We rent deburring equipment to iron and aluminium foundries, where it runs two shifts and is often set up by people new to it.
We need a floor-standing six-axis deburring robot arm, delivered with its spindle.

1. Volume is 400 arms a year. We aim to pay at most €40,000 each, without the control cabinet.
2. It must carry 50 kg at the tool flange, with the load's centre up to 150 mm in front of the flange and 100 mm off its axis.
3. The wrist centre must reach at least 1,850 mm from the swivel axis, and the arm must serve work all round it, a full circle.
4. The three main axes need at least 150°/s and the three wrist axes 200°/s. Repeatability must be ±0.1 mm.
5. The spindle takes burrs with 6 mm shanks and runs at 25,000 rpm or more. Castings vary, so the burr must follow an edge that lies up to 6 mm to either side of its programmed path.
6. The air is full of grinding dust and chips. These must stay out of gears and cables.
7. It stands on a plain concrete slab, within 2.0 × 1.2 m. The complete unit weighs at most 1,100 kg and is moved by fork-lift.
8. Our cabinet supplies 200 V three-phase servo power, 24 V and 5 V. Air comes at 6 bar through 6 mm hoses.
9. Our tools fit flange ISO 9409-1-80-6-M8.
10. If power fails, the arm must hold its load.
11. If a main axis overruns at full speed and full load, only cheap parts that we can change on site should suffer.
12. The tool's cable and hoses wear out first. We must be able to change them without opening the arm's own wiring.

## Design

**What the load asks of each axis**

I choose a lower arm of 870 mm and a forearm of 1,025 mm, offset 210 mm at the elbow, on a shoulder 145 mm in front of the swivel. The wrist centre then reaches 145 + 870 + √(210² + 1,025²) = 2,061 mm. The flange is 175 mm beyond it, so the load's centre lies 325 mm in front of the wrist centre, and 340 mm from it with the 100 mm offset.

- Shoulder: the load asks 50 × 9.81 × 2.24 = 1,100 N m. The links add about 1,600 by my mass estimate, so 2,700 N m in all.
- Elbow: 50 × 9.81 × 1.37 = 670 N m, and about 340 for forearm and wrist.
- Bend and roll: 50 × 9.81 × 0.34 = 167 N m, and about 15 for the wrist itself.
- Twist: 50 × 9.81 × 0.1 = 49 N m.

**A plain chain of joints**

A parallel rod could bring the elbow's motor down to the shoulder. That motor and its reducer weigh 27 kg, so the rod would save at most 27 × 9.81 × 0.87 = 230 N m, under 9% of the shoulder's load, and its own weight would take part of that back. It would add pivots in the dust and restrict the elbow, which now turns 286°. The motor stays at the elbow, and the lower arm stands on one side of both joints.

**Wrist motors behind the elbow**

Three 5.5 kg motors at the wrist would load the shoulder with 16.5 × 9.81 × 1.92 = 310 N m, and it has no room for that. Behind the elbow they load it with only about 100, balance part of the forearm and stay away from the burr. The price is three concentric shafts: a 40 mm tube, a 25 mm tube and a 15 mm shaft.

Long shafts whirl. Between its end bearings, 1,055 mm apart, the 25 mm tube has its first critical speed near 3,300 rpm, which is also its running speed. A needle bearing in the forearm cuts the front span to 618 mm and lifts that to about 9,600 rpm. The 15 mm shaft gets a ball bearing at mid-span, held in the coupling that joins the tube's two lengths.

**Motors and reducers**

The price aim favours few catalogue types, so three motor sizes serve six axes. Output is motor torque × ratio × 0.8 through a cycloidal reducer, or 0.7 through the bend and twist trains, and never more than the reducer bears; the results are rounded down.

- Swivel: 28.4 × 120 × 0.8 = 2,700 N m.
- Shoulder: 28.4 × 121 × 0.8 = 2,740 N m.
- Elbow: 12.7 × 121 × 0.8 = 1,220 N m.
- Roll: 3.5 × 81 × 0.8 = 225 N m.
- Bend: 216 N m, limited by its strain wave reducer.
- Twist: 3.5 × 62 × 0.7 = 150 N m.

Each reducer comes last in its train and so divides the backlash before it. At the roll wheel 0.08 mm on a 40 mm radius is 2 mrad, and 61:1 leaves 0.03 mrad. The reducers' own main bearings carry the links; at the wrist a ball bearing on the far side shares the load. Every axis motor has a 24 V brake.

**Iron near the floor, aluminium beyond the elbow**

At 400 a year, sand castings need only patterns and cores. Welded frames would need long fixtures and stress relief for each arm, and die-casting tools of this size would not pay. Casting asks for draft, cored rooms and machining stock on the seats.

Base, turret and lower arm are ductile iron. The lower arm is a closed oval with walls of 11 to 12 mm, about 150 mm deep at mid-height. Even the 6,800 N m peak bends it at only about 35 MPa there, so stiffness decides in the beam, and iron is more than twice as stiff as aluminium. The tightest casting is the turret's upright, at an estimated 120 MPa under the swivel's peak torque, which is still to be tested. Each kilogram at the wrist costs 19 N m at the shoulder, so elbow housing, gear case and forearm are aluminium A356. The wrist body is ductile iron.

Sheet parts are laser-cut. The spur gears that we make are hobbed from 16MnCr5 and case-hardened.

**Letting the burr give way**

A rigid spindle would gouge a proud edge and miss a low one. A force sensor with fast control would follow it, but costs more, and the price aim decides against it. A bought spindle in an air-centred gimbal tilts 2.5° each way. At the near end of the cutting part, 164 mm from the pivot, that is 7.2 mm.

**Cables through a full turn**

Cables outside the base would wind round it. The swivel reducer is therefore hollow, and a steel tube of 100 mm bore keeps its grease off the wires. Above it they lie loose in a hose, so half a turn spreads over some 600 mm: about 300° a metre, where the screened cables bear 360°. A rubber apron round the hose closes the tube against chips. Lip seals and sealed bearings close the gear rooms where shafts enter.

The arm's own spindle lines end at sockets on the elbow. The tool's cable and two hoses plug in there and hang in a free loop to the spindle.

**When an axis overruns**

A fixed swivel stop would take its own width out of the full circle. A dog under the turret instead tips a lever against one of two screws, about 1° past half a turn each way. The lever bears the drive's peak torque and bends in a crash.

The elbow lands on one of two urethane buffers, and a hard overrun also bends the cable guard. The shoulder has a urethane pad in front and a buffer behind.

**Standing on a bare slab**

The base is bolted to a 1,700 × 1,000 × 25 mm plate. Four anchors stand on a 600 mm square round the base. Against the shoulder's peak of 6,800 N m alone, two of them pull 6,800 / (2 × 0.6) = 5.7 kN each; with the arm over a corner, one takes 6,800 / 0.85 = 8.0 kN. Outer anchors alone would let the plate lift behind the base. Two bent 10 mm steel brackets on the turret are for the forks.

**Order of assembly and service**

1. Base, swivel reducer, turret, swivel motor, then the shoulder's reducer and motor.
2. Lower arm, then the elbow with its reducers already fitted.
3. Forearm, then the shaft pack from the wrist end, then the last two wheels, gear case and wrist motors from behind.
4. Wrist, tool and harness.

The stop lever turns on one shoulder screw outside the base, so it is changed without dismantling a joint.

**Check against the brief**

- Price: not costed. Shared motor sizes, sand castings, laser-cut plates and the gimbal instead of force control serve it.
- Payload 50 kg: to be tested. On my mass estimate the rated torques cover it, but barely at the shoulder, at about 2,700 of 2,740 N m. An estimate can't carry so thin a margin: the links must be weighed, and if they are heavier the shoulder needs a larger motor or a balancer. Until then full stretch is a pose to pass through, not to hold.
- Reach: met, 2,061 mm. Full circle: met, ±180°.
- Speed: met at the wrist, 250°/s or more. The main axes are geared for 178°/s or more, but that is to be tested under load: lifting 50 kg at full stretch at 150°/s takes 2,700 × 2.6 / 0.8 = 8.8 kW from a motor rated at 4.4 kW, so it can only be a short burst. At top speed the swivel motor runs at 3,600 of its 4,000 rpm, and the bend motor at about 4,500 of 5,000 when roll turns too.
- Repeatability: to be tested.
- Two shifts: not shown; the life of reducers, gears and bearings must be worked out from a day's loads. Setting up: to be tried with newcomers.
- Spindle: met, 30,000 rpm and 6 mm shanks. Edge following: met in travel, 7.2 mm; the centring force is to be tested.
- Dust: to be tested.
- Slab: open; the anchors must be chosen once the buyer has given its thickness and strength. Footprint: met, 1.7 × 1.0 m. Mass: met, 915 kg budgeted; my sum of the pieces comes some 55 kg higher, still under the limit.
- Fork-lift: to be tested. The brackets are not for hoisting. Eyes in them would invite a crane hook all the same, so they have none.
- Flange: met, six M8 on 80 mm. Supply: open, as the spindle also needs an inverter in the cabinet; I must ask the buyer for one.
- Holding without power: brakes on all six axes, to be tested.
- Overrun: missed on all three main axes. At the shoulder the load alone carries ½ × 50 × (2.24 × 3.1)² = 1.2 kJ, while the front pad takes an estimated 0.3 kJ and the rear buffer is about the same size. After such a crash the castings and the shoulder reducer must be inspected. At the elbow the load alone carries ½ × 50 × (1.37 × 3.1)² = 0.45 kJ, and a buffer of 1.4 times the pad's volume takes about 0.42. Both joints need steel crush blocks instead, changeable on site; their force and travel must be worked out for load, links and motor so that castings and reducers stay whole, and may cost some range. At the swivel the lever stands at 190 MPa under peak torque and bends through only at 1.5 × 355 / 190 = 2.8 times that. The turret's upright would then see 120 × 2.8 = 340 MPa, and common ductile iron yields below that. The lever must be made weaker or the upright thicker, and then tested.
- Tool lines: met, they unplug at the elbow. The free loop winds round the wrist near a whole turn of roll or twist and bends too tightly there, so programs must avoid those turns. The lines are quick to change, but a torn cable could bare 200 V, so the cabinet must limit roll and twist, each alone and both together, to the turns that the loop bears. The buyer, whose cabinet it is, has yet to agree. The permitted turns are to be found by test, and the limits must be set before an arm runs; the model shows the whole turns that the joints themselves allow.

The model that follows still has the urethane stops at shoulder and elbow and the strong lever at the swivel, and they hold up its release.

design.py (build123d, millimetres) builds the pieces and their assembly, and ends with product, the parts list, where each made piece names the folder of its shop programs. Its other words: bodies: what moves as one, the first standing still; joins: how the copies of a body hold; joints: a tree, each at 0 in the pose drawn; holds_by: the pair that keeps a setting, or hand, or load; stops: copies that meet at the end of a range; couples: gears, screws, belts and cables; followers: pushed along until they touch; order: each copy with the way it comes from, and how far; show: about six seconds of the product at work; stands: false if it is held, hung or bolted down; mounted: what a wall, door or bench holds; pushed: stays until it is moved on; in_place: wound, tied or threaded where it sits; yearly: how many are made in a year; spec: the ratings, loads, sizes and flows of such a product; turn: leaves its place by turning; drives: what moves each axis; tools: tool points with their payload; harnesses: wires and cables with their ends, holds and runs, cut to length. Part 1 of 5:

FILE: design.py
"""Six-axis deburring arm of the 50 kg class, on its floor plate, with a floating spindle."""
import functools
import math
from bisect import bisect
from collections import namedtuple
from itertools import accumulate

from build123d import *


LEFT, RIGHT, FRONT, BACK, UP, DOWN = (-1, 0, 0), (1, 0, 0), (0, -1, 0), (0, 1, 0), (0, 0, 1), (0, 0, -1)
CENTRE = [(0, 0)]

# face: the tapped face; grip: from there to the underside of the heads
Bolts = namedtuple("Bolts", "face spots m grip length")
Dowels = namedtuple("Dowels", "face spots d length")
Bore = namedtuple("Bore", "face d depth")
Port = namedtuple("Port", "face depth")
Pad = namedtuple("Pad", "face length width height")
Ring = namedtuple("Ring", "bore d width")
Key = namedtuple("Key", "width height length sunk")
Circlip = namedtuple("Circlip", "d t groove_d groove_w width lug hole gap")
# steps: (diameter, length) from the front face on; rim: the step that has the teeth; journal: the first step sits in a bearing
Gear = namedtuple("Gear", "module teeth bore key steps rim screw_at seat journal", defaults=(None, None, False))
Mitre = namedtuple("Mitre", "module teeth face bore key hub_d nose_d mount screw_at")
Servo = namedtuple("Servo", "frame flange pcd m pilot_d shaft_d shaft key end_m stator brake cap_d cap socket_d")
# z = 0 is the face that the ring is bolted to, +z points to the output
Reducer = namedtuple("Reducer", "flange_d flange body_d front spigot_d back out_d out race_d core_d bore_d sun_d")


def facing(way, x=0, y=0, z=0):
    return Plane((x, y, z), x_dir={RIGHT: BACK, LEFT: FRONT, BACK: LEFT}.get(way, RIGHT), z_dir=way)


def on_drum(r, angle, y, z=0):
    """A face on a drum that lies along y, turned from its top toward +x."""
    return Plane(Pos(0, y, z) * Rot(0, angle, 0) * Pos(0, 0, r))


def polar(r, angle):
    return r * math.cos(math.radians(angle)), r * math.sin(math.radians(angle))


def at_angles(d, angles):
    return [polar(d / 2, a) for a in angles]


def circle_of(d, count, start=0):
    return at_angles(d, [start + 360 * k / count for k in range(count)])


def in_threes(d, step):
    return at_angles(d, [45 + 90 * k + step * j for k in range(4) for j in (-1, 0, 1)])


def grid(across, high, x=0, y=0):
    return [(x + i * across / 2, y + j * high / 2) for i, j in ((-1, -1), (1, -1), (1, 1), (-1, 1))]


def pair(apart):
    return [(-apart / 2, 0), (apart / 2, 0)]


PLATE_L, PLATE_W, PLATE_T, PLATE_CORNER = 1700, 1000, 25, 10
SHOULDER_Y, SHOULDER_Z = -145, 540
LOWER_ARM, ELBOW_OFFSET, FOREARM, WRIST = 870, 210, 1025, 175
LEAN, DROOP = -22, 20  # lower arm from upright, forearm below level
S_RANGE, L_RANGE, U_RANGE, OVERRUN = (-180, 180), (-90, 135), (-206, 80), 1.5

# Shop standards
PITCH = {3: 0.5, 4: 0.7, 5: 0.8, 6: 1, 8: 1.25, 10: 1.5, 12: 1.75, 20: 2.5}
CLEAR = {3: 3.4, 4: 4.5, 5: 5.5, 6: 6.6, 8: 9, 10: 11, 12: 13.5, 20: 22}
COUNTERBORE = {4: 8, 5: 10, 6: 11, 8: 15, 10: 18, 12: 20, 20: 40}
HEAD = {3: (5.5, 2.5), 4: (7, 3), 5: (8.5, 4), 6: (10, 5), 8: (13, 6), 10: (16, 8), 12: (18, 10), 20: (30, 17)}  # ISO 4762
STOCK, DRAFT, LEAD_IN, EDGE, PLAY, TIGHT, PRESSED, FLOATING = 4, 2, 0.5, 0.3, 0.04, 0.011, 0.03, 0.02
BACKLASH = 0.04  # of a mesh, in modules
WASHER_T, WASHER_SEAT = 1.6, 18
WASHER = (8.4, 16, WASHER_T)  # ISO 7089
HOME_PIN, HOME_MARK = 6, (3, 1.5)  # at an axis' zero a pin passes its two holes (S, L, U), or its two marks line up (R, B, T)
PLUG_M, PLUG_L, PLUG_PITCH = 10, 8, 1  # DIN 906
SET_M, SET_L = 4, 5
PAD_CORNER = 5
SLOT_PLAY = 1  # each way, of a dowel that only clocks a piece and stands in a slot
SEAT_PLAY = 0.06  # large milled seats stand at the middle of their tolerance

# Bearings, seals, circlips and keys (DIN 625, DIN 618, DIN 3760, DIN 471, DIN 472, DIN 6885)
B6902, B6905, B6807, B6908, B6814, HK1015 = Ring(15, 28, 7), Ring(25, 42, 9), Ring(35, 47, 7), Ring(40, 62, 12), Ring(70, 90, 10), Ring(10, 14, 15)
B6802, HK2516, THRUST_WASHER = Ring(15, 24, 5), Ring(25, 32, 16), Ring(10.1, 18, 1)
CUP_IN_STEEL, CUP_IN_ALLOY = 0.015, 0.04  # a drawn cup takes its size from its seat: N6 in steel, R6 in light alloy
BORE_CLIP_28, BORE_CLIP_42, SHAFT_CLIP = Circlip(28, 1.2, 29.4, 1.3, 2.9, 4.8, 2, 5.4), Circlip(42, 1.75, 44.5, 1.85, 4.1, 5.9, 2.5, 7.1), Circlip(15, 1, 14.3, 1.1, 2.2, 3.6, 1.7, 3.3)
SHIM, MOTOR_SEAL = 0.5, Ring(24, 40, 7)  # each mitre's shim is chosen on assembly to set its mesh
S_SEAL, L_SEAL, U_SEAL, R_SEAL, B_SEAL = Ring(110, 130, 12), Ring(50, 72, 8), Ring(35, 52, 7), Ring(40, 62, 7), Ring(25, 35, 7)
CASE_SEAL, CHEEK_SEAL = Ring(40, 55, 7), Ring(70, 85, 7)
END_CAP, END_CAP_Y, END_WASHER = Ring(56, 62, 8), -34, (6.4, 25, 4)
BUFFER, U_BUFFER, BUFFER_THREAD = (40, 30, 8), (40, 40, 8), 24
KEY_10, KEY_8, KEY_6, KEY_5, FLAT_KEY = Key(10, 8, 32, 5), Key(8, 7, 32, 4), Key(6, 6, 25, 3.5), Key(5, 5, 12, 3), Key(6, 4, 14, 2.5)
B_WHEEL_KEY, T_WHEEL_KEY = FLAT_KEY._replace(length=22), KEY_5._replace(length=32)

# Servo motors
BIG = Servo(180, 18, 200, 12, 114.3, 35, 60, KEY_10, 8, 170, 42, 96, 33, 36)
MID = Servo(130, 12, 145, 8, 110, 24, 50, KEY_8, 8, 135, 38, 90, 36, 26)
SMALL = Servo(100, 10, 115, 6, 80, 19, 40, KEY_6, 6, 110, 38, 70, 32, 26)
PILOT_L, SHAFT_COLLAR, SOCKET_L, SOCKET_SHIFT = 3, 4, 12, 18
FINS, FIN_DEPTH, CAP_RINGS = 9, 2, (14, 22)

# Reducers
S_UNIT = Reducer(456, 25, 404, 46, 370, 36, 396, 90, 350, 316, 114, 170)
L_UNIT = Reducer(342, 24, 284, 58, 284, 40, 250, 84, 250, 216, 53, 50)
U_UNIT = Reducer(240, 22, 190, 40, 190, 26, 170, 60, 170, 146, 38, 35)
R_UNIT = Reducer(196, 18, 160, 20, 156, 42, 146, 39, 140, 120, 55, 52)
B_UNIT = Reducer(136, 12, 112, 38, 104, 3, 106, 52, 100, 84, 15, 74)
T_UNIT = Reducer(136, 20, 110, 36, 104, 2, 90, 43, 100, 84, 15, 74)
ECCENTRIC, UNIT_SEAL, S_NEEDLES, S_FIRST_STAGE = 1.5, 8, Ring(24, 30, 14), 3.75
GREASE_WAY, WAVE_WAYS = 6, circle_of(34, 4)
T_LAND, T_LAND_SCREWS = Pad(facing(UP, 58, 0, T_UNIT.flange + 6), 12, 40, 7), [(1.5, -14), (1.5, 14)]

# Base
BASE_W, BASE_FOOT, BASE_TOP, DECK_Z, DECK_T = 500, 30, 185, 144, 18
BASE_DRUM = [(0, 20), (246, 20), (245, 31), (236, 34, 8), (230, BASE_TOP + STOCK), (181, BASE_TOP + STOCK), (179, DECK_Z - 2, 4), (70, DECK_Z - 2), (66, DECK_Z + STOCK), (0, DECK_Z + STOCK)]
BASE_ROOM = [(0, -30), (219, -30), (213, DECK_Z - DECK_T, 16), (46, DECK_Z - DECK_T), (46, DECK_Z + STOCK), (44, DECK_Z + 30), (0, DECK_Z + 30)]
BOX_W, BOX_H, BOX_Y, WINDOW_W, WINDOW_H, WINDOW_Z = 272, 152, 330, 216, 100, 74
BOX = [(-BOX_W / 2, 150), (0, 200), (BOX_W / 2, 150), (BOX_W / 2, BOX_Y + 5.5, 8), (-BOX_W / 2, BOX_Y + 5.5, 8)]
# the four inner anchors keep the plate from lifting behind the base
ANCHORS, ANCHOR_D = grid(1560, 880) + grid(600, 600), 22
LEVELLING_TAPS = (Plane.XY, grid(1120, 880), 12, PLATE_T)
BASE_BOLTS = Bolts(Plane.XY, grid(430, 330) + grid(330, 430), 20, 28, 50)
BASE_DOWELS = Dowels(Plane.XY, [(-215, -215), (215, 215)], 12, 40)
S_MOUNT = facing(UP, z=BASE_TOP)
S_RING_BOLTS = Bolts(S_MOUNT, circle_of(430, 16, 11.25), 12, S_UNIT.flange, 45)
TUBE_D, TUBE_BORE, TUBE_FOOT, TUBE_TOP, TUBE_COLLAR = 110, 100, 14, 148, (118, 4)
TUBE_GROOVE, TUBE_CORD = Ring(106, 110, 3.4), 2.5
BASE_BORES = [Bore(S_MOUNT, S_UNIT.spigot_d + SEAT_PLAY, S_UNIT.back + 2), Bore(facing(UP, z=DECK_Z), TUBE_D - 0.08, DECK_T)]
DECK_FACE = Bore(facing(UP, z=DECK_Z + STOCK + 1), 144, STOCK + 1)
O_RING_LEAD = (30, 2.5)  # angle and length
BASE_PORT = Port(facing(FRONT, y=-232, z=147), 56)
BASE_SHELF = Pad(facing(UP, y=160, z=WINDOW_Z - WINDOW_H / 2), 116, 130, WINDOW_Z - WINDOW_H / 2 + STOCK)

# Swivel stop: the turret's dog tips the lever over to the further of two screws, so that S has its whole turn and no more
# the lever bears the drive's peak torque at 190 MPa; in a crash at speed it bends, and is renewed
STOP_X, STOP_BOSS_TOP, STOP_BOSS = -246, 180, [(-251.5, -98, 8), (-185, -98), (-185, 98), (-251.5, 98, 8)]
LEVER_W, LEVER_T, LEVER_L, LEVER_Z, LEVER_PLAY, LEVER_SWING, LEVER_REST = 66, 20, 215, 55, 0.25, 13, 103
LEVER_TIP_W, LEVER_TAPER = 50, (130, 190)
LEVER_END_PLAY = 1.5  # takes up the thickness of the plate as rolled
PIVOT_D, PIVOT_L, PIVOT_M, PIVOT_THREAD, PIVOT_HEAD = 25, 50, 20, 27, (36, 16, 12)  # ISO 7379
STOP_FACE = facing(LEFT, STOP_X, 0, LEVER_Z)
PIVOT_SEAT, PIVOT_WALL = Bore(STOP_FACE, PIVOT_D, PIVOT_L - LEVER_T - LEVER_END_PLAY), 58
PIVOT_BOSS = Pad(STOP_FACE.offset(-PIVOT_WALL).reverse(), 44, 44, 34)
REST_APART = 2 * LEVER_REST * math.tan(math.radians(LEVER_SWING)) + (LEVER_W + HEAD[20][0]) / math.cos(math.radians(LEVER_SWING))
REST_BOLTS = Bolts(STOP_FACE, [(x, LEVER_REST) for x, _ in pair(REST_APART)], 20, 0, 25)
S_DOG = Bolts(facing(DOWN, LEVER_T / 2 - STOP_X, 0, BASE_TOP + S_UNIT.out), CENTRE, 20, 0, 25)
S_HOME = (-237, -30)
BASE_HOME = Bore(facing(UP, *S_HOME, STOP_BOSS_TOP), HOME_PIN, 12)

# Connector plate and encoder board
PANEL_W, PANEL_H, PANEL_T, PANEL_CORNER, GASKET_T, GASKET_FITTED = 256, 140, 4, 8, 2, 1.6
BOX_FACE = facing(BACK, y=BOX_Y, z=WINDOW_Z)
PANEL_BOLTS = Bolts(BOX_FACE, grid(236, 120) + [(0, -60), (0, 60)], 6, PANEL_T + GASKET_FITTED, 16)
HAN_AT, HAN_FLANGE, HAN_CUT, HAN_CORNER, HAN_HOLES = (-42, 24), (140, 43), (112, 35), 2, (130, 32)  # size 24B bulkhead housing
HAN_BODY, HAN_LEVER, HAN_OVER_LEVERS = (120, 28), [(38, 8, 4), (52, 8), (84, 26, 2), (84, 34, 2), (50, 24), (50, 38, 4), (38, 38, 4)], 57
HAN_BOLTS = Bolts(facing(UP, z=PANEL_T), grid(*HAN_HOLES, *HAN_AT), 4, 4, 8)
TOOL_SOCKET_AT, TOOL_SOCKET_M, AIR_SPOTS, AIR_M, BULKHEAD_PLAY = (-90, -30), 20, [(-8, -30), (18, -30)], 12, 0.3
ENCODER_SOCKET_AT, ENCODER_SOCKET_M = (-46, -30), 25
BOARD_W, BOARD_H, BOARD_T, BOARD_X, BOARD_HOLES, STANDOFF = 72, 90, 1.6, 68, grid(62, 80), 10
CELL_AT, CELL_PEGS, CELL_PEG_D = (-26, 26.5), [(2.75, 6), (49.25, -6)], 2.6  # AA holder, from its plus pin
BOARD_BOLTS, STANDOFF_SPOTS = Bolts(Plane.XY, BOARD_HOLES, 3, BOARD_T, 6), [(BOARD_X + x, y) for x, y in BOARD_HOLES]

# Turret
FOOT_Z = BASE_TOP + S_UNIT.out
FOOT_TOP, EAR_Z, S_MOTOR_Z, S_MOTOR_R, S_MOTOR_ANGLE = 300, 305, 460, 160, 20
S_MOTOR_X, S_MOTOR_Y = polar(S_MOTOR_R, S_MOTOR_ANGLE)
FOOT = [(-52, -270, 30), (70, -264, 200), (178, -194, 30), (252, -206, 14), (258, -158, 10), (348, -158, 14), (348, 150, 14), (255, 178, 30),
        (-312, 178, 10), (-312, 92, 10), (-278, 84, 10), (-278, -198, 14), (-190, -198, 10), (-168, -228, 24), (-80, -228, 30)]
RING_LEFT, RING_RIGHT, RING_R, L_SEAT_X, L_MOTOR_X = -38, 55, 182, -14, 75
UPRIGHT = [(-222, 290), (-310, 472), (-145, 540), (-62, 400), (-66, 290)]
UPRIGHT_POCKET = [(-200, 308, 20), (-116, 308, 20), (-116, 360, 20), (-220, 360, 20)]  # stays clear of the gusset's root
RING_ROOM = [(0, -60), (166, -60), (166, -18), (138, -18), (138, 22), (126, 22), (122, 36, 6), (84, 38, 10), (76, 55, 6), (0, 55)]
GUSSET = [(46, (-223, 292), (-322, 500)), (110, (-212, 292), (-280, 458)), (178, (-178, 292), (-222, 394))]  # x, foot and top of the front face
GUSSET_T = 20
TOP_LUG = [(-235, 680), (-235, 770, 6), (-190, 770, 4), (-188, 782, 4), (-150, 782, 6), (-135, 700)]
TOP_LUG_X, TOP_LUG_HOLES = (20, 42), [(-212, 745), (-170, 760)]
L_MOUNT = facing(LEFT, L_SEAT_X, SHOULDER_Y, SHOULDER_Z)
L_MOTOR = facing(RIGHT, L_MOTOR_X, SHOULDER_Y, SHOULDER_Z)
S_MOTOR = facing(UP, S_MOTOR_X, S_MOTOR_Y, S_MOTOR_Z)
L_MOTOR_PAD, S_MOTOR_PAD = Pad(L_MOTOR, 186, 186, 26), Pad(S_MOTOR, BIG.frame, BIG.frame, 26)
PEDESTAL = [(0, 295), (88, 295), (88, 301), (74, 303, 10), (74, 415, 20), (86, 438), (0, 438)]
PEDESTAL_ROOM = [(0, FOOT_TOP - 6), (27, FOOT_TOP - 6), (33, FOOT_TOP), (58, FOOT_TOP, 4), (58, 440), (53, 448), (53, 490), (0, 490)]
EAR_PADS = [Pad(facing(UP, -246, -55, EAR_Z), 56, 272, 10), Pad(facing(UP, 316, -5, EAR_Z), 54, 280, 10), Pad(facing(UP, -262, 136, EAR_Z), 88, 70, 10)]
TURRET_CLAMP_PAD, BUFFER_POST = Pad(facing(UP, -12, 150, 375), 104, 42, 80), Pad(facing(UP, -130, 40, 390), 46, 46, 95)
TURRET_BOSSES = [Pad(facing(UP, 250, -132, 345), 52, 38, 50), Pad(facing(UP, 228, -95, 340), 36, 96, 45), Pad(facing(UP, -202, -50, 342), 20, 100, 47),
                 Pad(facing(UP, 62, -278, 642), 22, 36, 45)]
FOOT_TAPS = [(facing(DOWN, x, y, FOOT_Z), CENTRE, m, FOOT_TOP - FOOT_Z) for x, y, m in ((200, -170, 12), (162, -195, 6))] + [(*S_DOG[:3], FOOT_TOP - FOOT_Z)]
BOSS_TAPS = [(TURRET_BOSSES[1].face, [(0, 15)], 10, 24), (TURRET_BOSSES[2].face, [(0, -30), (0, 30)], 10, 24), (TURRET_BOSSES[3].face, CENTRE, 10, 16), (BUFFER_POST.face, CENTRE, BUFFER[2], BUFFER_THREAD)]
S_OUT_BOLTS = Bolts(facing(UP, z=FOOT_Z), at_angles(360, [-62, -46, -32, -18, 6, 34, 66, *range(120, 241, 15), 254]), 12, 15, 35)
S_OUT_DOWELS = Dowels(facing(UP, z=FOOT_Z), at_angles(290, (135, 315)), 12, 28)
L_RING_BOLTS = Bolts(L_MOUNT, circle_of(318, 16, 11.25), 12, L_UNIT.flange, 45)
S_MOTOR_BOLTS, L_MOTOR_BOLTS = (Bolts(face, circle_of(BIG.pcd, 4, 45), BIG.m, BIG.flange, 35) for face in (S_MOTOR, L_MOTOR))
S_BEARING = facing(DOWN, S_MOTOR_X, S_MOTOR_Y, FOOT_Z)
TURRET_UNDER_BORES = [Bore(facing(DOWN, z=FOOT_Z), S_SEAL.d, S_SEAL.width), Bore(facing(DOWN, z=FOOT_Z), 116, 26), Bore(S_BEARING, B6908.d + FLOATING, 26)]
TURRET_LEFT_BORES = [Bore(L_MOUNT.offset(L_UNIT.flange), L_UNIT.flange_d + 2, L_UNIT.flange), Bore(L_MOUNT, L_UNIT.spigot_d + SEAT_PLAY, L_UNIT.back + 2)]
TURRET_RIGHT_BORES = [Bore(L_MOTOR, BIG.pilot_d, PILOT_L + 1), Bore(L_MOTOR.offset(-PILOT_L - 1), L_SEAL.d, L_SEAL.width + 2), Bore(L_MOTOR, 56, 21)]
TURRET_TOP_BORE = Bore(S_MOTOR, BIG.pilot_d, 20)
TURRET_CORED_D, TURRET_PORT = 108, Port(facing(RIGHT, RING_RIGHT, SHOULDER_Y, SHOULDER_Z + 108), 20)
S_PORT, S_RISER = Port(facing(BACK, 102, 178, 287), 108), Bore(facing(DOWN, 102, 70, FOOT_Z), 8, 14)  # lets the grease out over the S pinion's mesh
TURRET_HOME = Bore(facing(DOWN, *S_HOME, FOOT_Z), HOME_PIN, EAR_Z - FOOT_Z + 1)
APRON_W, APRON_CORNER, APRON_GRIP, FRAME_BORE, FRAME_T = 124, 20, 1, 72, 4
APRON_BOLTS = Bolts(facing(UP, z=FOOT_TOP), circle_of(136, 2, 45), 6, FRAME_T + GASKET_FITTED, 16)

# Fork-lift brackets: x from and to, outer faces of the flange that points up and of the one that points down, top of the first
Bracket = namedtuple("Bracket", "inner outer up down top")
LEFT_BRACKET, RIGHT_BRACKET = Bracket(-216, -468, 340, -246, 402), Bracket(281, 470, -345, 250, 388)
BRACKET_T, BRACKET_BEND, BRACKET_DROP, BRACKET_CORNER = 10, 20, 80, 20
BRACKET_WALL_END, BRACKET_RELIEF = -172, 10  # a wall along the right bracket's inner edge, where it overhangs the turret
BRACKET_NOTCH = [(LEFT_BRACKET.inner, 84), (-250, 92, 10), (-316, 92, 10), (-316, 215, 10), (-262, 250, 10), (-262, 360), (LEFT_BRACKET.inner, 360)]
LEFT_BRACKET_BOLTS = Bolts(facing(UP, z=EAR_Z), [(-244, y) for y in (-172, -102, 20, 60)], 12, BRACKET_T, 25)
RIGHT_BRACKET_BOLTS = Bolts(facing(UP, z=EAR_Z), [(316, y) for y in (-100, 50, 80, 110)], 12, BRACKET_T, 25)

# Lower arm: height above the shoulder, left and right face, half depth, fullness
BEAM = [(20, -234, -69, 156, 6), (70, -240, -69, 148, 6), (130, -242, -68, 123, 5), (200, -238, -68, 99, 4.5), (275, -236, -77, 84, 4.5), (345, -239, -96, 78, 4.5), (410, -261, -123, 76, 4.5),
        (470, -282, -149, 74, 4.5), (545, -294, -168, 73, 4.5), (630, -299, -176, 72, 4.5), (750, -298, -184, 72, 4.5), (820, -280, -184, 78, 4.5), (885, -246, -184, 86, 4.5)]
BEAM_ROOM = [(60, -226, -132, 122, 4.5), (145, -229, -132, 103, 4.5), (215, -226, -82, 84, 4.5), (275, -225, -89, 73, 4.5), (345, -228, -108, 67, 4.5), (410, -249, -135, 65, 4.5),
             (470, -270, -161, 63, 4.5), (545, -283, -179, 62, 4.5), (630, -288, -187, 61, 4.5), (750, -287, -195, 61, 4.5), (812, -270, -196, 58, 4.5)]
RIDGE = [(44, -170, -112, 171, 5), (130, -173, -113, 130, 5), (200, -177, -117, 105, 5), (275, -186, -126, 88, 5), (350, -198, -138, 70, 5)]
L_OUT_X, U_SEAT_X = L_SEAT_X - L_UNIT.out, -95
U_OUT_X = U_SEAT_X - U_UNIT.out
HUB_R, HUB_LEFT, HUB_RIGHT, WEB_T, TOP_WEB_T = 172, -193, -64, 25, 20
HUB = [(0, HUB_LEFT), (163, HUB_LEFT, 6), (HUB_R, -110, 200), (HUB_R, HUB_RIGHT, 4), (0, HUB_RIGHT)]
HUB_MOUTH = [(HUB_LEFT - 0.5, -10), (HUB_LEFT - 0.5, 100, 30), (-260, 146), (-260, -10)]
HUB_RECESS = [(0, -215), (149, -215), (140, -126, 10), (80, -126, 8), (70, -124, 8), (0, -124)]
HUB_DISH = [(0, -40), (148, -40), (147, -88, 6), (121, -88), (120, -94), (82, -94), (74, -106, 6), (0, -106)]
TOP_HUB_RIGHT, TOP_HUB_R = -150, 102
TOP_HUB = [(0, -252), (96, -252, 8), (TOP_HUB_R, TOP_HUB_RIGHT, 3), (0, TOP_HUB_RIGHT)]
TOP_RECESS = [(0, -310), (79, -310), (77, -178, 2), (0, -178)]
TOP_DISH = [(0, -130), (56, -130), (52, -162, 5), (0, -162)]
STOP_LUG, STOP_LUG_X = [(-224, 770, 5), (-156, 770, 5), (-156, 850, 5), (-250, 850, 5)], 100
U_LUG, U_LUG_T = [(-238, 90), (-153, 90), (-132, 106), (-132, 122), (-119, 122, 3), (-119, 160, 3), (-170, 160, 10)], 40  # over the elbow's axis
# forward stop: past the range a urethane pad on the arm's lug lands on a post of the turret
L_LUG, L_LUG_T = [(-80, 186), (-16, 202, 4), (-16, 278, 4), (-88, 282)], 62
L_PAD, L_PAD_THREAD = Pad(facing(FRONT, -38, 0, 258), 40, 36, 25), 10
L_PAD_SEAT = Pad(facing(RIGHT, -55, L_LUG_T, L_PAD.face.origin.Z), 10, 24, 39)  # a flat milled into the lug's back for the screws' heads
L_PAD_BOLTS = Bolts(L_PAD.face.reverse(), pair(20), 6, L_LUG_T - L_PAD_SEAT.length / 2, 65)
L_POST_FACE = Plane(Pos(0, SHOULDER_Y, SHOULDER_Z) * Rot(L_RANGE[1] + OVERRUN, 0, 0) * L_PAD.face.offset(L_PAD.height).location)
L_POST, L_POST_X = [*[tuple(L_POST_FACE.from_local_coords((0, along)))[1:] for along in (-64, L_PAD.width / 2)], (-262, 290), (-218, 290)], (-58, -16)
HUB_BOSSES, HUB_BOSS_D, HUB_BOSS_H = at_angles(308, (166, 256, 346)), 18, 5
HUB_TAPS = (facing(LEFT, HUB_LEFT - HUB_BOSS_H), [(-y, z) for y, z in HUB_BOSSES], 6, 12)
L_OUT_BOLTS = Bolts(facing(LEFT, L_OUT_X), circle_of(210, 16, 11.25), 12, WEB_T, 45)
U_OUT_BOLTS = Bolts(facing(LEFT, U_OUT_X, 0, LOWER_ARM), circle_of(132, 12, 15), 10, TOP_WEB_T, 35)
ARM_BORES = [Bore(facing(RIGHT, L_OUT_X + 10), L_UNIT.out_d + SEAT_PLAY, 10), Bore(facing(RIGHT, TOP_HUB_RIGHT, 0, LOWER_ARM), U_UNIT.out_d + SEAT_PLAY, TOP_HUB_RIGHT - U_OUT_X)]
ARM_PORTS = [Port(facing(LEFT, -124), 20), Port(facing(LEFT, -178, 0, LOWER_ARM), 18)]
ARM_PADS = [Pad(facing(LEFT, -245, 0, 290), 64, 40, 16), Pad(facing(LEFT, -300, 0, 565), 64, 40, 13)]
ARM_PAD_BOLTS, ARM_PAD_THREAD = [Bolts(pad.face, pair(40), 6, 6, 16) for pad in ARM_PADS], 24

# Elbow housing and gear case
CASE = [(-116, -86, 22), (116, -86, 22), (116, 30, 40), (58, 126, 24), (-58, 126, 24), (-116, 30, 40)]
CASE_ROOM = [(-106, -76, 14), (106, -76, 14), (106, 27, 32), (52, 116, 16), (-52, 116, 16), (-106, 27, 32)]
ELBOW_BACK, ELBOW_FRONT, R_SEAT_Y, U_MOTOR_X, MOTORS_Y, CASE_FLOOR = 70, -200, -290, 60, 178, 162
ELBOW_TAPER, ELBOW_ROOM_TAPER = [(ELBOW_BACK + STOCK, 0.98), (0, 1), (ELBOW_FRONT + 10, 0.94), (ELBOW_FRONT, 0.88)], [(50, 0.98), (0, 1), (ELBOW_FRONT + 14, 0.93)]
NECK = [(66, 112, 30), (0, 120, -62), (-78, 114, -42), (-196, 100, 108)]  # y, width, lower edge
NECK_ROOM = [(50, 92, 40), (0, 98, -40), (-70, 94, -30), (-176, 82, 104)]
NECK_X, NECK_TOP = -4, 170
U_BARREL = [(0, U_SEAT_X - STOCK), (122, U_SEAT_X - STOCK), (122, -70, 4), (101, -66, 8), (91, 50), (90, U_MOTOR_X + STOCK), (0, U_MOTOR_X + STOCK)]
U_CUP = [(0, -120), (91, -120), (91, -71), (84, -71), (82, -64, 3), (0, -64)]
U_ROOM = [(0, -50), (88, -50, 8), (80, 40, 8), (51, 40), (51, 90), (0, 90)]
R_BARREL = [(0, R_SEAT_Y - STOCK), (98, R_SEAT_Y - STOCK), (101, ELBOW_FRONT + 10), (0, ELBOW_FRONT + 10)]
R_CUP = [(0, -320), (74, -320), (74, -250), (66, -250), (64, -243, 3), (0, -243)]
R_ROOM = [(0, -230), (70, -230, 10), (70, -180), (0, -180)]
# the core passes through both walls on the roll axis, so that three prints carry it
R_WAY, SEAL_BOSS = [(0, -250), (24, -250), (24, -200), (21, 0), (21, 150), (0, 150)], [(0, 44), (36, 44), (42, 51), (0, 51)]
ELBOW_LUG, GUARD_EAR = Pad(facing(DOWN, -72, 0, -160), 22, 34, 70), [(-156, 50, 6), (-156, 100, 6), (-60, 108), (-60, 0), (-110, 0)]
U_MOUNT, U_MOTOR, U_FACE_D, U_MOTOR_FACE_D = facing(LEFT, U_SEAT_X), facing(RIGHT, U_MOTOR_X), 246, 184
R_MOUNT, CASE_FACE = facing(FRONT, 0, R_SEAT_Y, ELBOW_OFFSET), facing(BACK, 0, ELBOW_BACK, ELBOW_OFFSET)
MOTOR_FACE = CASE_FACE.offset(MOTORS_Y - ELBOW_BACK)
U_RING_BOLTS = Bolts(U_MOUNT, circle_of(216, 16, -78.75), 10, U_UNIT.flange, 40)
# elbow stop: past either end of the range the lower arm's lug meets a buffer on this ear
U_EAR_ANGLE, U_EAR_SPREAD = 270 - sum(U_RANGE) / 2, 180 - (U_RANGE[1] - U_RANGE[0]) / 2 - OVERRUN
U_EAR_PLANE, U_EAR_X, U_EAR_R = Plane(Rot(U_EAR_ANGLE, 0, 0) * facing(RIGHT).location), (-153, U_SEAT_X + 2, -50), 180
U_BUFFER_X, U_BUFFER_R, U_SEAT_W = -133, 142, 52
U_BUFFER_SEATS = [Plane(Rot(U_EAR_ANGLE - side[2] * U_EAR_SPREAD, 0, 0) * facing(side, U_BUFFER_X, U_BUFFER_R).offset(U_LUG_T / 2 + U_BUFFER[1]).reverse().location) for side in (UP, DOWN)]
U_BUFFER_TAPS = [(seat, CENTRE, U_BUFFER[2], BUFFER_THREAD) for seat in U_BUFFER_SEATS]
U_EAR_ROOT = [(76, -55), (U_EAR_R + 2, -55, 10), (U_EAR_R + 2, 55, 10), (76, 55)]
U_HOME = 146
ARM_HOMES = [Bore(facing(RIGHT, -66, TOP_LUG_HOLES[1][0] - SHOULDER_Y, TOP_LUG_HOLES[1][1] - SHOULDER_Z), HOME_PIN, 10), Bore(facing(RIGHT, -181, 0, LOWER_ARM - U_HOME), HOME_PIN, 8)]
U_MOTOR_BOLTS = Bolts(U_MOTOR, circle_of(MID.pcd, 4, 45), MID.m, MID.flange, 25)
R_RING_BOLTS = Bolts(R_MOUNT, circle_of(178, 16, 11.25), 6, R_UNIT.flange, 30)
CASE_BOLTS = Bolts(CASE_FACE, [(-62, 82), (62, 82), (-94, 30), (94, 30), (0, -70)], 8, 84, 100)
CASE_DOWELS = Dowels(CASE_FACE, [(-78, 56), (78, 56)], 8, 20)
ELBOW_TOP_PAD, CASE_FACE_SIZE = Pad(facing(UP, 0, -80, 340), 104, 190, 16), (250, 240, 0, 20)
FEED_RIB, FEED_RIB_W = [(-190, 330), (-190, 317), (60, 317), (60, 330)], 60  # under the roof: the casting's top pad is fed through it
ELBOW_LEFT_BORES = [Bore(U_MOUNT, U_UNIT.spigot_d + SEAT_PLAY, U_UNIT.back + 2), Bore(U_MOUNT.offset(-31), U_SEAL.d, U_SEAL.width + 1), Bore(U_MOUNT, 40, 46)]
ELBOW_RIGHT_BORE = Bore(U_MOTOR, MID.pilot_d, 21)
ELBOW_FRONT_BORES = [Bore(R_MOUNT, R_UNIT.spigot_d + SEAT_PLAY, R_UNIT.back + 2), Bore(R_MOUNT.offset(-47), R_SEAL.d, R_SEAL.width + 1), Bore(R_MOUNT, 56, 61)]
ELBOW_BACK_BORES = [Bore(CASE_FACE, B6908.d, B6908.width), Bore(CASE_FACE.offset(-B6908.width), CASE_SEAL.d, CASE_SEAL.width + 1), Bore(CASE_FACE, 50, 27)]
RETAINER = Ring(58, 90, 4)  # clamps the outer ring of the R tube's bearing
RETAINER_BOLTS = Bolts(CASE_FACE, circle_of(75, 4, 45), 5, RETAINER.width, 16)
WRIST_CENTRES, WRIST_MOTOR_ANGLES = 70, {"R": 90, "B": 210, "T": 330}
WRIST_MOTOR_SPOTS = {axis: polar(WRIST_CENTRES, a) for axis, a in WRIST_MOTOR_ANGLES.items()}
WRIST_MOTORS = {axis: MOTOR_FACE.shift_origin(MOTOR_FACE.from_local_coords(spot)) for axis, spot in WRIST_MOTOR_SPOTS.items()}
WRIST_MOTOR_BOLTS = Bolts(MOTOR_FACE, [(x + u, y + v) for x, y in WRIST_MOTOR_SPOTS.values() for u, v in circle_of(SMALL.pcd, 4, 45)], SMALL.m, SMALL.flange, 20)
CASE_BORES = [Bore(face, SMALL.pilot_d, MOTORS_Y - CASE_FLOOR + 1) for face in WRIST_MOTORS.values()]
CASE_LOBE_D, CASE_WHEEL_D, CASE_DRAFT = 85, 104, 1
U_PORT_BOSS = Pad(facing(BACK, -65, 122, 40), 22, 22, 38)
ELBOW_PORTS = [*[Port(facing(side, 0, -245, ELBOW_OFFSET + 100 * side[2]), 38) for side in (UP, DOWN)], Port(U_PORT_BOSS.face, 54)]
ELBOW_BOSSES = [*[Pad(facing(FRONT, x, ELBOW_FRONT - 8, 310), 20, 20, 16) for x in (-51, 51)], *[Pad(facing(FRONT, x, ELBOW_FRONT - 8, 142), 20, 20, 20) for x in (-90, 90)],
                Pad(facing(LEFT, -118, -184, 158), 20, 20, 16)]
ELBOW_TAPS = [(boss.face, CENTRE, 8, 12) for boss in ELBOW_BOSSES]
R_HOME = -24
ELBOW_MARK_PAD = Pad(on_drum(104, R_HOME, -240, ELBOW_OFFSET), 22, 20, 8)
ELBOW_HOMES = [Bore(facing(LEFT, -85, 0, -U_HOME), HOME_PIN, 26), Bore(ELBOW_MARK_PAD.face, *HOME_MARK)]
CASE_PORTS = [Port(facing(UP, 0, 130, ELBOW_OFFSET + 126), 16), Port(facing(DOWN, 60, 130, ELBOW_OFFSET - 86), 16)]

# Forearm: distance behind the wrist centre, left and right face, half height, fullness
TUBE = [(8, -50, 45, 44, 3.2), (60, -51, 46, 44, 3), (100, -52, 48, 45, 2.6), (142, -55, 55, 55, 2), (200, -54, 54, 54, 2), (320, -52, 52, 52, 2), (520, -52, 52, 52, 2), (650, -55, 55, 55, 2)]
FOREARM_END = FOREARM + R_SEAT_Y - R_UNIT.out
FOREARM_FLANGE = [(0, 636), (77, 638, 2), (79, FOREARM_END + 4), (0, FOREARM_END + 4)]
FOREARM_ROOM = [(0, 88), (34, 88, 6), (45, 145, 40), (43, 320), (43, 640, 20), (48, 680), (48, 730), (0, 730)]
RIB, SIDE_RIB_T, TOP_RIB_T = [(470, 46), (655, 80, 20), (692, 81), (692, 50)], 20, 34
HEAD_R, HEAD_LEFT, HEAD_RIGHT = 53, -58, 48
FOREARM_HEAD = [(0, HEAD_LEFT - STOCK), (68, HEAD_LEFT - STOCK), (68, -45), (HEAD_R, -43, 4), (HEAD_R, HEAD_RIGHT + STOCK), (0, HEAD_RIGHT + STOCK)]
HEAD_ROOM, HEAD_THROAT = [(0, -90), (33, -90), (33, 30, 3), (0, 30)], [(0, -85), (27, -85), (27, -15), (31.5, -10), (31.5, 40), (24, 60), (0, 60)]
FOREARM_PADS = [Pad(facing(UP, 0, y, 60), 66, 22, 34) for y in (208, 405)]
FOREARM_TAPS = [(pad.face, pair(52), 6, 8) for pad in FOREARM_PADS]
PAD_BLEND = [(59, 65, 21, 5), (54, 66, 34, 9), (46, 68, 64, 16), (33, 72, 130, 26)]  # height, across, along, corner
FOREARM_MARK_PAD = Pad(on_drum(82, R_HOME, 682), 18, 16, 8)
FOREARM_HOMES = [Bore(FOREARM_MARK_PAD.face, *HOME_MARK), Bore(facing(UP, HEAD_RIGHT - 5, 0, HEAD_R), *HOME_MARK)]
HEAD_PORT = Port(facing(DOWN, 10, 0, -HEAD_R), 22)
R_OUT_BOLTS = Bolts(facing(FRONT, y=FOREARM_END), in_threes(128, 15), 8, 56 + WASHER_T, 70)
R_OUT_DOWELS = Dowels(R_OUT_BOLTS.face, circle_of(128, 1), 8, 20)  # the carrier's spigot centres the forearm
SEAT_ANGLES, SEAT_R, SEAT_SWING, SEAT_D, SEAT_DEPTH = range(45, 360, 90), 86.5, 10, 63, 6
B_MOUNT, TRUNNION_FACE, HEAD_FRONT = facing(LEFT, HEAD_LEFT), facing(RIGHT, HEAD_RIGHT), facing(FRONT, y=-HEAD_R)
B_RING_BOLTS = Bolts(B_MOUNT, circle_of(124, 12, 15), 5, B_UNIT.flange, 25)
B_RING_TAPS = (*B_RING_BOLTS[:3], 17)
TRUNNION_BOLTS = Bolts(TRUNNION_FACE, circle_of(58, 6), 4, 12, 20)

# Wrist gearing
BIG_MITRE, B_MITRE, SMALL_MITRE = Mitre(2, 28, 9, 25, FLAT_KEY, 40, 28, 62, 51), Mitre(2, 28, 9, 15, KEY_5, 30, 19, 44, 36), Mitre(1.5, 24, 7, 15, KEY_5, 26, 19, 33, 22.5)
BIG_SHIM, SMALL_SHIM = Ring(BIG_MITRE.bore, 30, SHIM), Ring(SMALL_MITRE.bore, 21, SHIM)
# the shaft pack's locating bearing and its seal sit in a steel cartridge, which a dog-point screw locks in the forearm
CARTRIDGE_D, CARTRIDGE_Y, CARTRIDGE_LIP, B_SEAL_Y = 50, (58, 82), 30, 80
LOCK_M, LOCK_L, LOCK_DOG, LOCK_Y, LOCK_GROOVE = 6, 20, (4, 3), 76, Ring(46, CARTRIDGE_D, 4.15)
LOCK_TAP = (facing(DOWN, y=LOCK_Y, z=-46), CENTRE, LOCK_M, 22)
FOREARM_FRONT_BORES = [Bore(HEAD_FRONT, END_CAP.d, 45), Bore(facing(FRONT, y=54), CARTRIDGE_D, CARTRIDGE_Y[1] - 54), Bore(facing(FRONT, y=60), 40, 29)]
FOREARM_LEFT_BORE, FOREARM_RIGHT_BORE = Bore(B_MOUNT, B_UNIT.spigot_d, B_UNIT.back + 0.5), Bore(TRUNNION_FACE, 46, 21)
FOREARM_BACK_BORE = Bore(facing(BACK, y=FOREARM_END + 4), R_UNIT.out_d + SEAT_PLAY, 4)
# unsupported, the B tube (3300 rpm) and the T shaft (2800 rpm) would whirl; steadied, they do so at 9500 and 5700 rpm
STEADY_SEAT, STEADY_TIGHT = Bore(facing(BACK, y=FOREARM_END), 100, HK2516.width + 0.5), 0.08
# the B tube's two lengths are pressed into a sleeve, and clamp the T shaft's middle bearing in it
GUIDE_AT, COUPLING_D, COUPLING_SOCKET, COUPLING_LIP, COUPLING_TIGHT = 595, 36, 28, Ring(22, 25, 2), 0.04
COUPLING_Y = (GUIDE_AT - COUPLING_LIP.width - COUPLING_SOCKET, GUIDE_AT + B6802.width + COUPLING_SOCKET)
B_SHOULDER, T_SHOULDER = ((d, y, y + 1.5) for d, y in ((25.9, BIG_MITRE.mount + B6905.width), (15.9, SMALL_MITRE.mount + B6902.width)))
CROSS_Y, IDLER_Y, CHEEK_X = -93, -54, 74
S_PINION = Gear(2, 17, BIG.shaft_d, KEY_10, [(38, 20), (28, 19), (40, 12), (46, 103), (50, 64)], 0)
S_WHEEL_TEETH, S_SCREW_SEAT, S_KEYWAY_SHORT, INPUT_WEB = 34, 102, 8, 15
S_WHEEL_R = S_MOTOR_R - S_PINION.module * (S_PINION.teeth + S_WHEEL_TEETH) / 2
R_WHEEL = Gear(2, 40, 40, FLAT_KEY, [(47, 1), (56, 15), (84, 14)], 2, 8, B6807)
# the B and T wheels are keyed to their shafts and held by dog-point screws; each runs in the wheel before, where its bearing's outer ring floats as the forearm warms
B_WHEEL = Gear(2, 40, 25, B_WHEEL_KEY, [(B6807.bore, B6807.width), (38, 1), (44, 15), (84, 14)], 3, 15, B6905, True)
T_WHEEL = Gear(2, 40, 15, T_WHEEL_KEY, [(B6905.bore, B6905.width), (30, 2), (84, 14), (30, 12)], 2, 31, journal=True)
END_FLOAT, WHEEL_SCREW, DIMPLE_D, DIMPLE_DEPTH = 1.5, (5, 10, (3.5, 2.5)), 3.6, 2
PINIONS = {axis: Gear(2, 30, SMALL.shaft_d, KEY_6, [(64, 14), (32, hub)], 0) for axis, hub in (("R", 74), ("B", 44), ("T", 28))}
FIRST_GEAR = Gear(1.5, 48, 15, KEY_5, [(22, 1.5), (75, 9), (28, 8.5)], 1, 15)
LAST_GEAR = Gear(1.5, 28, 15, KEY_5, [(22, 1.5), (45, 9), (28, 8.5)], 1, 15)
IDLER = Gear(1.5, 24, HK1015.d - CUP_IN_STEEL, None, [(22, 0.5), (39, 9), (22, 8.3)], 1)
WHEEL_STEP = 30
# diameter, bore, from and to along the forearm, keys with their middles, dimple of the wheel's screw
Shaft = namedtuple("Shaft", "d bore start end keys dimple", defaults=(None,))
WHEELS_Y = FOREARM + ELBOW_BACK
B_WHEEL_Y, T_WHEEL_Y = WHEELS_Y + WHEEL_STEP - B6807.width, WHEELS_Y + 2 * WHEEL_STEP - B6905.width
R_TUBE = Shaft(40, 30, 745, WHEELS_Y + 20, [(FLAT_KEY, 757), (FLAT_KEY, WHEELS_Y + 10)])
B_FRONT_TUBE = Shaft(25, 17, 41, GUIDE_AT - COUPLING_LIP.width, [(FLAT_KEY, 52)])
B_TUBE = Shaft(25, 17, GUIDE_AT + B6802.width, B_WHEEL_Y + 26, [(B_WHEEL_KEY, B_WHEEL_Y + 12)], B_WHEEL_Y + B_WHEEL.screw_at)
T_SHAFT = Shaft(15, 0, 14, T_WHEEL_Y + 37, [(KEY_5, 23), (T_WHEEL_KEY, T_WHEEL_Y + 18)], T_WHEEL_Y + T_WHEEL.screw_at)
T_SLIP = (T_SHAFT.d - FLOATING, GUIDE_AT - 10, T_SHAFT.end)  # slides through the middle bearing
CROSS_SHAFT, CROSS_COLLAR_D, CROSS_CLIP_X = Shaft(15, 0, 14, CHEEK_X + 19, [(KEY_5, 23), (KEY_5, CHEEK_X + 10)]), 18, CHEEK_X - 3.5
CROSS_BEARINGS = (SMALL_MITRE.mount, CROSS_CLIP_X - B6902.width)
# circlip, from and to
CROSS_GROOVE = (BORE_CLIP_28, CROSS_CLIP_X + BORE_CLIP_28.t - BORE_CLIP_28.groove_w, CROSS_CLIP_X + BORE_CLIP_28.t)
GEAR_GROOVE = (SHAFT_CLIP, CHEEK_X - SHAFT_CLIP.t, CHEEK_X - SHAFT_CLIP.t + SHAFT_CLIP.groove_w)
CARTRIDGE_GROOVE = (BORE_CLIP_42, BIG_MITRE.mount - BORE_CLIP_42.t, BIG_MITRE.mount - BORE_CLIP_42.t + BORE_CLIP_42.groove_w)
CHEEK_SEAL_X, TRUNNION_RIM_X = 53, 71
TRUNNION = [(22.98, 31), (22.98, HEAD_RIGHT), (34.2, HEAD_RIGHT), (35, HEAD_RIGHT + 3), (35, TRUNNION_RIM_X), (37.5, TRUNNION_RIM_X), (37.5, CHEEK_X), (14, CHEEK_X)]
LIP_D, LIP_X = 25, 31

# Wrist body, side disc and cheek cover
DRUM_R, DRUM_LEFT, FORK_LEFT, FORK_RIGHT, T_SEAT_Y = 91, -84, -62, 51, -120
SNOUT = [(0, T_SEAT_Y - STOCK), (68, T_SEAT_Y - STOCK), (68, -106, 40), (103, -38), (0, -38)]
FORK_GAP = [(-60, 0), (-102, 58), (-115, 68), (-115, 110), (110, 110), (110, -110), (-115, -110), (-115, -68), (-102, -58)]
CHEEK_R, CHEEK_END_R, COVER_T, COVER_POCKET = 57, 36, 24, 20
MITRE_ROOM, MITRE_ROOM_X = [(-150, -21.5), (-71.5, -21.5, 21), (-71.5, 21.5, 21), (-150, 21.5)], (-23, LIP_X)
WRIST_BOSSES = [Pad(facing(LEFT, -78, -104, 0), 30, 22, 18), Pad(facing(LEFT, -82, -98, 0), 16, 38, 20)]
WRIST_LAND = Pad(facing(UP, 0, -110, 72), 54, 30, 14)
WRIST_SIDE_TAPS = (WRIST_BOSSES[1].face, [(0, -6), (0, 6)], 3, 6)
WRIST_BOSS_TAP = (facing(FRONT, -73, -120, 0), CENTRE, 5, 10)
T_MOUNT, DISC_FACE, CHEEK_FACE = facing(FRONT, y=T_SEAT_Y), facing(LEFT, DRUM_LEFT), facing(RIGHT, CHEEK_X)
T_RING_BOLTS = Bolts(T_MOUNT, in_threes(123, 12), 6, T_UNIT.flange, 30)
DISC_BOLTS = Bolts(DISC_FACE, circle_of(162, 11, 13) + at_angles(162, [-36]), 8, 6, 20)
B_OUT_BOLTS = Bolts(B_MOUNT.offset(B_UNIT.out), circle_of(96, 20, 9) + at_angles(76, [a + 20 * k for a in (90, 270) for k in (-2, -1, 0, 1, 2)]), 4, 10, 16)
COVER_BOLTS = Bolts(CHEEK_FACE, at_angles(102, (-100, -35, 35, 100)) + [(-60, 36), (-60, -36), (CROSS_Y - 14, 26), (CROSS_Y - 14, -26)], 4, 19, 25)
DRUM_BORE, WRIST_FRONT_BORE = Bore(DISC_FACE, 142, 43), Bore(T_MOUNT, T_UNIT.spigot_d, T_UNIT.back + 0.5)
CROSS_FACE = facing(RIGHT, CHEEK_X, CROSS_Y)
# the B reducer alone locates the fork: the outer ring in the cheek floats, behind the seal that closes the gear room
CHEEK_SEAT = 13.6
CHEEK_BORES = [Bore(CHEEK_FACE, B6814.d + FLOATING, CHEEK_SEAT), Bore(CHEEK_FACE.offset(-CHEEK_SEAT), CHEEK_SEAL.d, CHEEK_X - CHEEK_SEAT - CHEEK_SEAL_X), Bore(CHEEK_FACE, 74, CHEEK_X - FORK_RIGHT + 1),
               Bore(CROSS_FACE, B6902.d, CHEEK_X - SMALL_MITRE.mount), Bore(CROSS_FACE, LIP_D, CHEEK_X - LIP_X + 1)]
IDLER_PIN = Dowels(CHEEK_FACE, [(IDLER_Y, 0)], 10, 45)
PIN_ROOM = Bore(facing(DOWN, IDLER_Y, 0, COVER_POCKET), CLEAR[IDLER_PIN.d], 2.3)
CHEEK_WAYS, WRIST_HOME = at_angles(40, (140, 220)), Bore(facing(UP, FORK_RIGHT + 5, 0, CHEEK_R), *HOME_MARK)

DISC_OUTSIDE = [(70.94, -3), (70.94, 0), (DRUM_R - LEAD_IN, 0), (DRUM_R, LEAD_IN), (DRUM_R, 5), (57, 38), (54, 38), (54, 40 - LEAD_IN), (54 - LEAD_IN, 40)]
DISC_INSIDE = [(66, -3), (59, 12), (B_UNIT.out_d / 2 + 2, 22), (B_UNIT.out_d / 2, 22), (B_UNIT.out_d / 2, 26)]
DISC_PORT, COVER_EDGE, GEAR_ROOM = Port(facing(UP, z=40), 14), 2, 2
# grease goes from the forearm's head through the B reducer to the side disc, and from the cheek cover past the T mitres and through the T reducer to the flange
COVER_PORT, T_PORT = Port(facing(RIGHT, CHEEK_R, 0, COVER_POCKET / 2 + 1), 19), Port(facing(UP, z=T_UNIT.out), 20)

# Tool flange ISO 9409-1-80-6-M8, adapter and spindle
FLANGE_D, FLANGE_T, FLANGE_SKIRT, FLANGE_PCD, RECESS_D, RECESS = 100, 12, 3, 80, 50, 6
FLANGE_FACE = facing(FRONT, y=-WRIST)
T_OUT_BOLTS = Bolts(T_MOUNT.offset(T_UNIT.out), at_angles(70, (30, 150, 210, 270, 330)), 8, 3.5, 16)
T_OUT_DOWEL = Dowels(Plane.XY.offset(-FLANGE_T), at_angles(38, [90]), 6, 12)
FLANGE_DOWEL = Dowels(Plane.XY, at_angles(FLANGE_PCD, [90]), 8, 20)
FLANGE_HOME = Bore(facing(BACK, 0, FLANGE_D / 2, 2 - FLANGE_T), *HOME_MARK)
ADAPTER_T, BOSS_T, ADAPTER_DOWEL_DEPTH = 20, 12, 11
ADAPTER = [(-28, 57, 3), (-56, 28, 3), (-50, -150, 16), (50, -150, 16), (56, 28, 3), (28, 57, 3)]
ADAPTER_BOLTS = Bolts(Plane.XY, circle_of(FLANGE_PCD, 6), 8, ADAPTER_T + WASHER_T, 30)
BOSS_SEAT = Bore(facing(DOWN), RECESS_D, 8)
BOSS_BOLT = Bolts(facing(UP, z=BOSS_SEAT.depth), CENTRE, 8, ADAPTER_T - BOSS_SEAT.depth + WASHER_T, 25)
SPACER_W, SPACER_H, SPACER_T, SPACER_Z, SPACER_CORNER = 76, 84, 20, -106, 4
SPINDLE_OUT, HOLDER_Z = 100, -125
SPACER_BOLTS = Bolts(facing(UP, z=ADAPTER_T), [(-28, -76), (28, -76)], 6, 13, 25)
HOLDER_BOLTS = Bolts(facing(DOWN, z=ADAPTER_T + SPACER_T), grid(48, 28, 0, -HOLDER_Z), 6, ADAPTER_T + SPACER_T, 50)
HOLDER = [(29, -36), (42, -36), (46, -30), (46, 16), (45, 17), (46, 18), (46, 32), (44, 34), (22, 34), (22, 14), (29, 14)]
HOLDER_TOP, HOLDER_BACK = max(z for _, z in HOLDER), SPINDLE_OUT - ADAPTER_T - SPACER_T
SLEEVE = [(19, -121), (26, -115, 4), (26, -101), (25.2, -100), (26, -99), (26, -20), (19, -20)]
BARREL = [(8.05, -122), (18, -122), (19, -121), (19, 152), (17, 155), (13.5, 155), (13.5, 164), (0, 164), (0, 140), (8.05, 140)]
FLUTES, FLUTE_D, FLUTE_Z, FLATS, FLATS_Z, LID_SCREWS = circle_of(41, 12, 15), 5, (104, 156), 35, (84, 100), circle_of(76, 8, 22.5)
ARBOR = [(0, 135), (8, 135), (8, -123), (11, -123), (11, -132), (7, -132), (7, -146), (5.5, -146), (3.8, -134), (3.8, -128), (0, -128)]
COLLET = [(3.8, -134), (5.5, -146), (5.5, -149), (4, -152), (2.99, -152), (2.99, -134)]  # ISO 15488 ER11
COLLET_NUT = [(7, -134), (11, -134), (11, -138), (7, -152), (4, -152), (5.5, -149), (5.5, -147.5), (7, -147.5)]
BURR = [(0, -128), (3, -128), (3, -164), (4, -165), (4, -174), (0.5, -184), (0, -184)]
GIMBAL_R, FLOAT, FLOAT_PORT, PORT_M = 32, 2.5, (4, 38), 5
SPINDLE_TOP, VALVE_NECK, REGULATOR_NECK = 164, 26, 16
SPINDLE_SOCKET = Plane((*polar(24, 45), 142), z_dir=(1, 1, 0))

# Harness clamps and guard
CUSHION_D, CUSHION_L, SADDLE_W, SADDLE_T, SADDLE_HOLES, SADDLE_L, SADDLE_M = 60, 80, 36, 2, 84, 100, 6
TRUNK_D, BRANCH_D = 39, 30  # the sleeve lies close on its bundle, without folds
CUSHION_SQUEEZE = 0.8
STRAP_T, STRAP_DROP = 6, 76
STRAP = [(-32, 24, 8), (-52, -50, 8), (-52, -98, 6), (52, -98, 6), (52, -50, 8), (32, 24, 8)]
SHEET_T, STAND_BEND, GUARD_BEND = 6, 6, 10
STAND_X, STAND_Y, STAND_W, STAND_FOOT, STAND_H, STAND_TILT = -306, 136, 72, 84, 140, 30
STAND_BOLTS = Bolts(facing(UP, -240, STAND_Y, EAR_Z), [(0, -20), (0, 20)], 8, SHEET_T, 16)
GUARD_Y, GUARD_X = -164, -366
GUARD = [(-80, 52), (-80, 98), (-150, 98, 6), (-169, 126, 6), (-290, 131, 10), (-334, 104, 10), (-380, 104), (-380, -12), (-316, -12, 10), (-306, 52, 20)]
GUARD_WING = [(-140, -12), (-140, 104), (-100, 104, 8), (-48, 56, 8), (-48, -12, 8)]
GUARD_FOOT_Y, GUARD_TIE_HOLE, GUARD_TIE = -122, (-240, 112), (-240, -180, 128)
GUARD_BOLTS = Bolts(facing(LEFT, U_SEAT_X, -135, 75), [(0, -11), (0, 11)], 8, SHEET_T, 20)
# the mast holds the trunk high over the turret, so that 600 mm of it share the swivel's twist
MAST_FACE, MAST_W, MAST_H, MAST_TOE, MAST_LIP, MAST_BACK = TURRET_CLAMP_PAD.face, 100, 290, -20, 30, 112
MAST_SHIFT, MAST_CRANK = 34, (150, 260)  # its head stands aside for the lower arm's stop lug
MAST_BOLTS = Bolts(MAST_FACE, [(-34, -6), (34, -6)], 10, SHEET_T, 25)
# the arm's own tool lines end on this bracket, where the tool's are plugged in
OUTLET_FACE, OUTLET_H = facing(UP, z=ELBOW_TOP_PAD.face.origin.Z), 52
OUTLET_FOOT = [(58, 0), (58, -50, 6), (24, -50, 6), (24, -130, 6), (70, -130, 6), (146, -50, 6), (146, 0)]
OUTLET_WALL, OUTLET_AT, OUTLET_AIR = facing(FRONT, 0, -PANEL_T, 34), (78, 0), [(108, 0), (132, 0)]
OUTLET_BOLTS = Bolts(Plane.XY, [(38, -70), (38, -116)], 6, PANEL_T, 12)
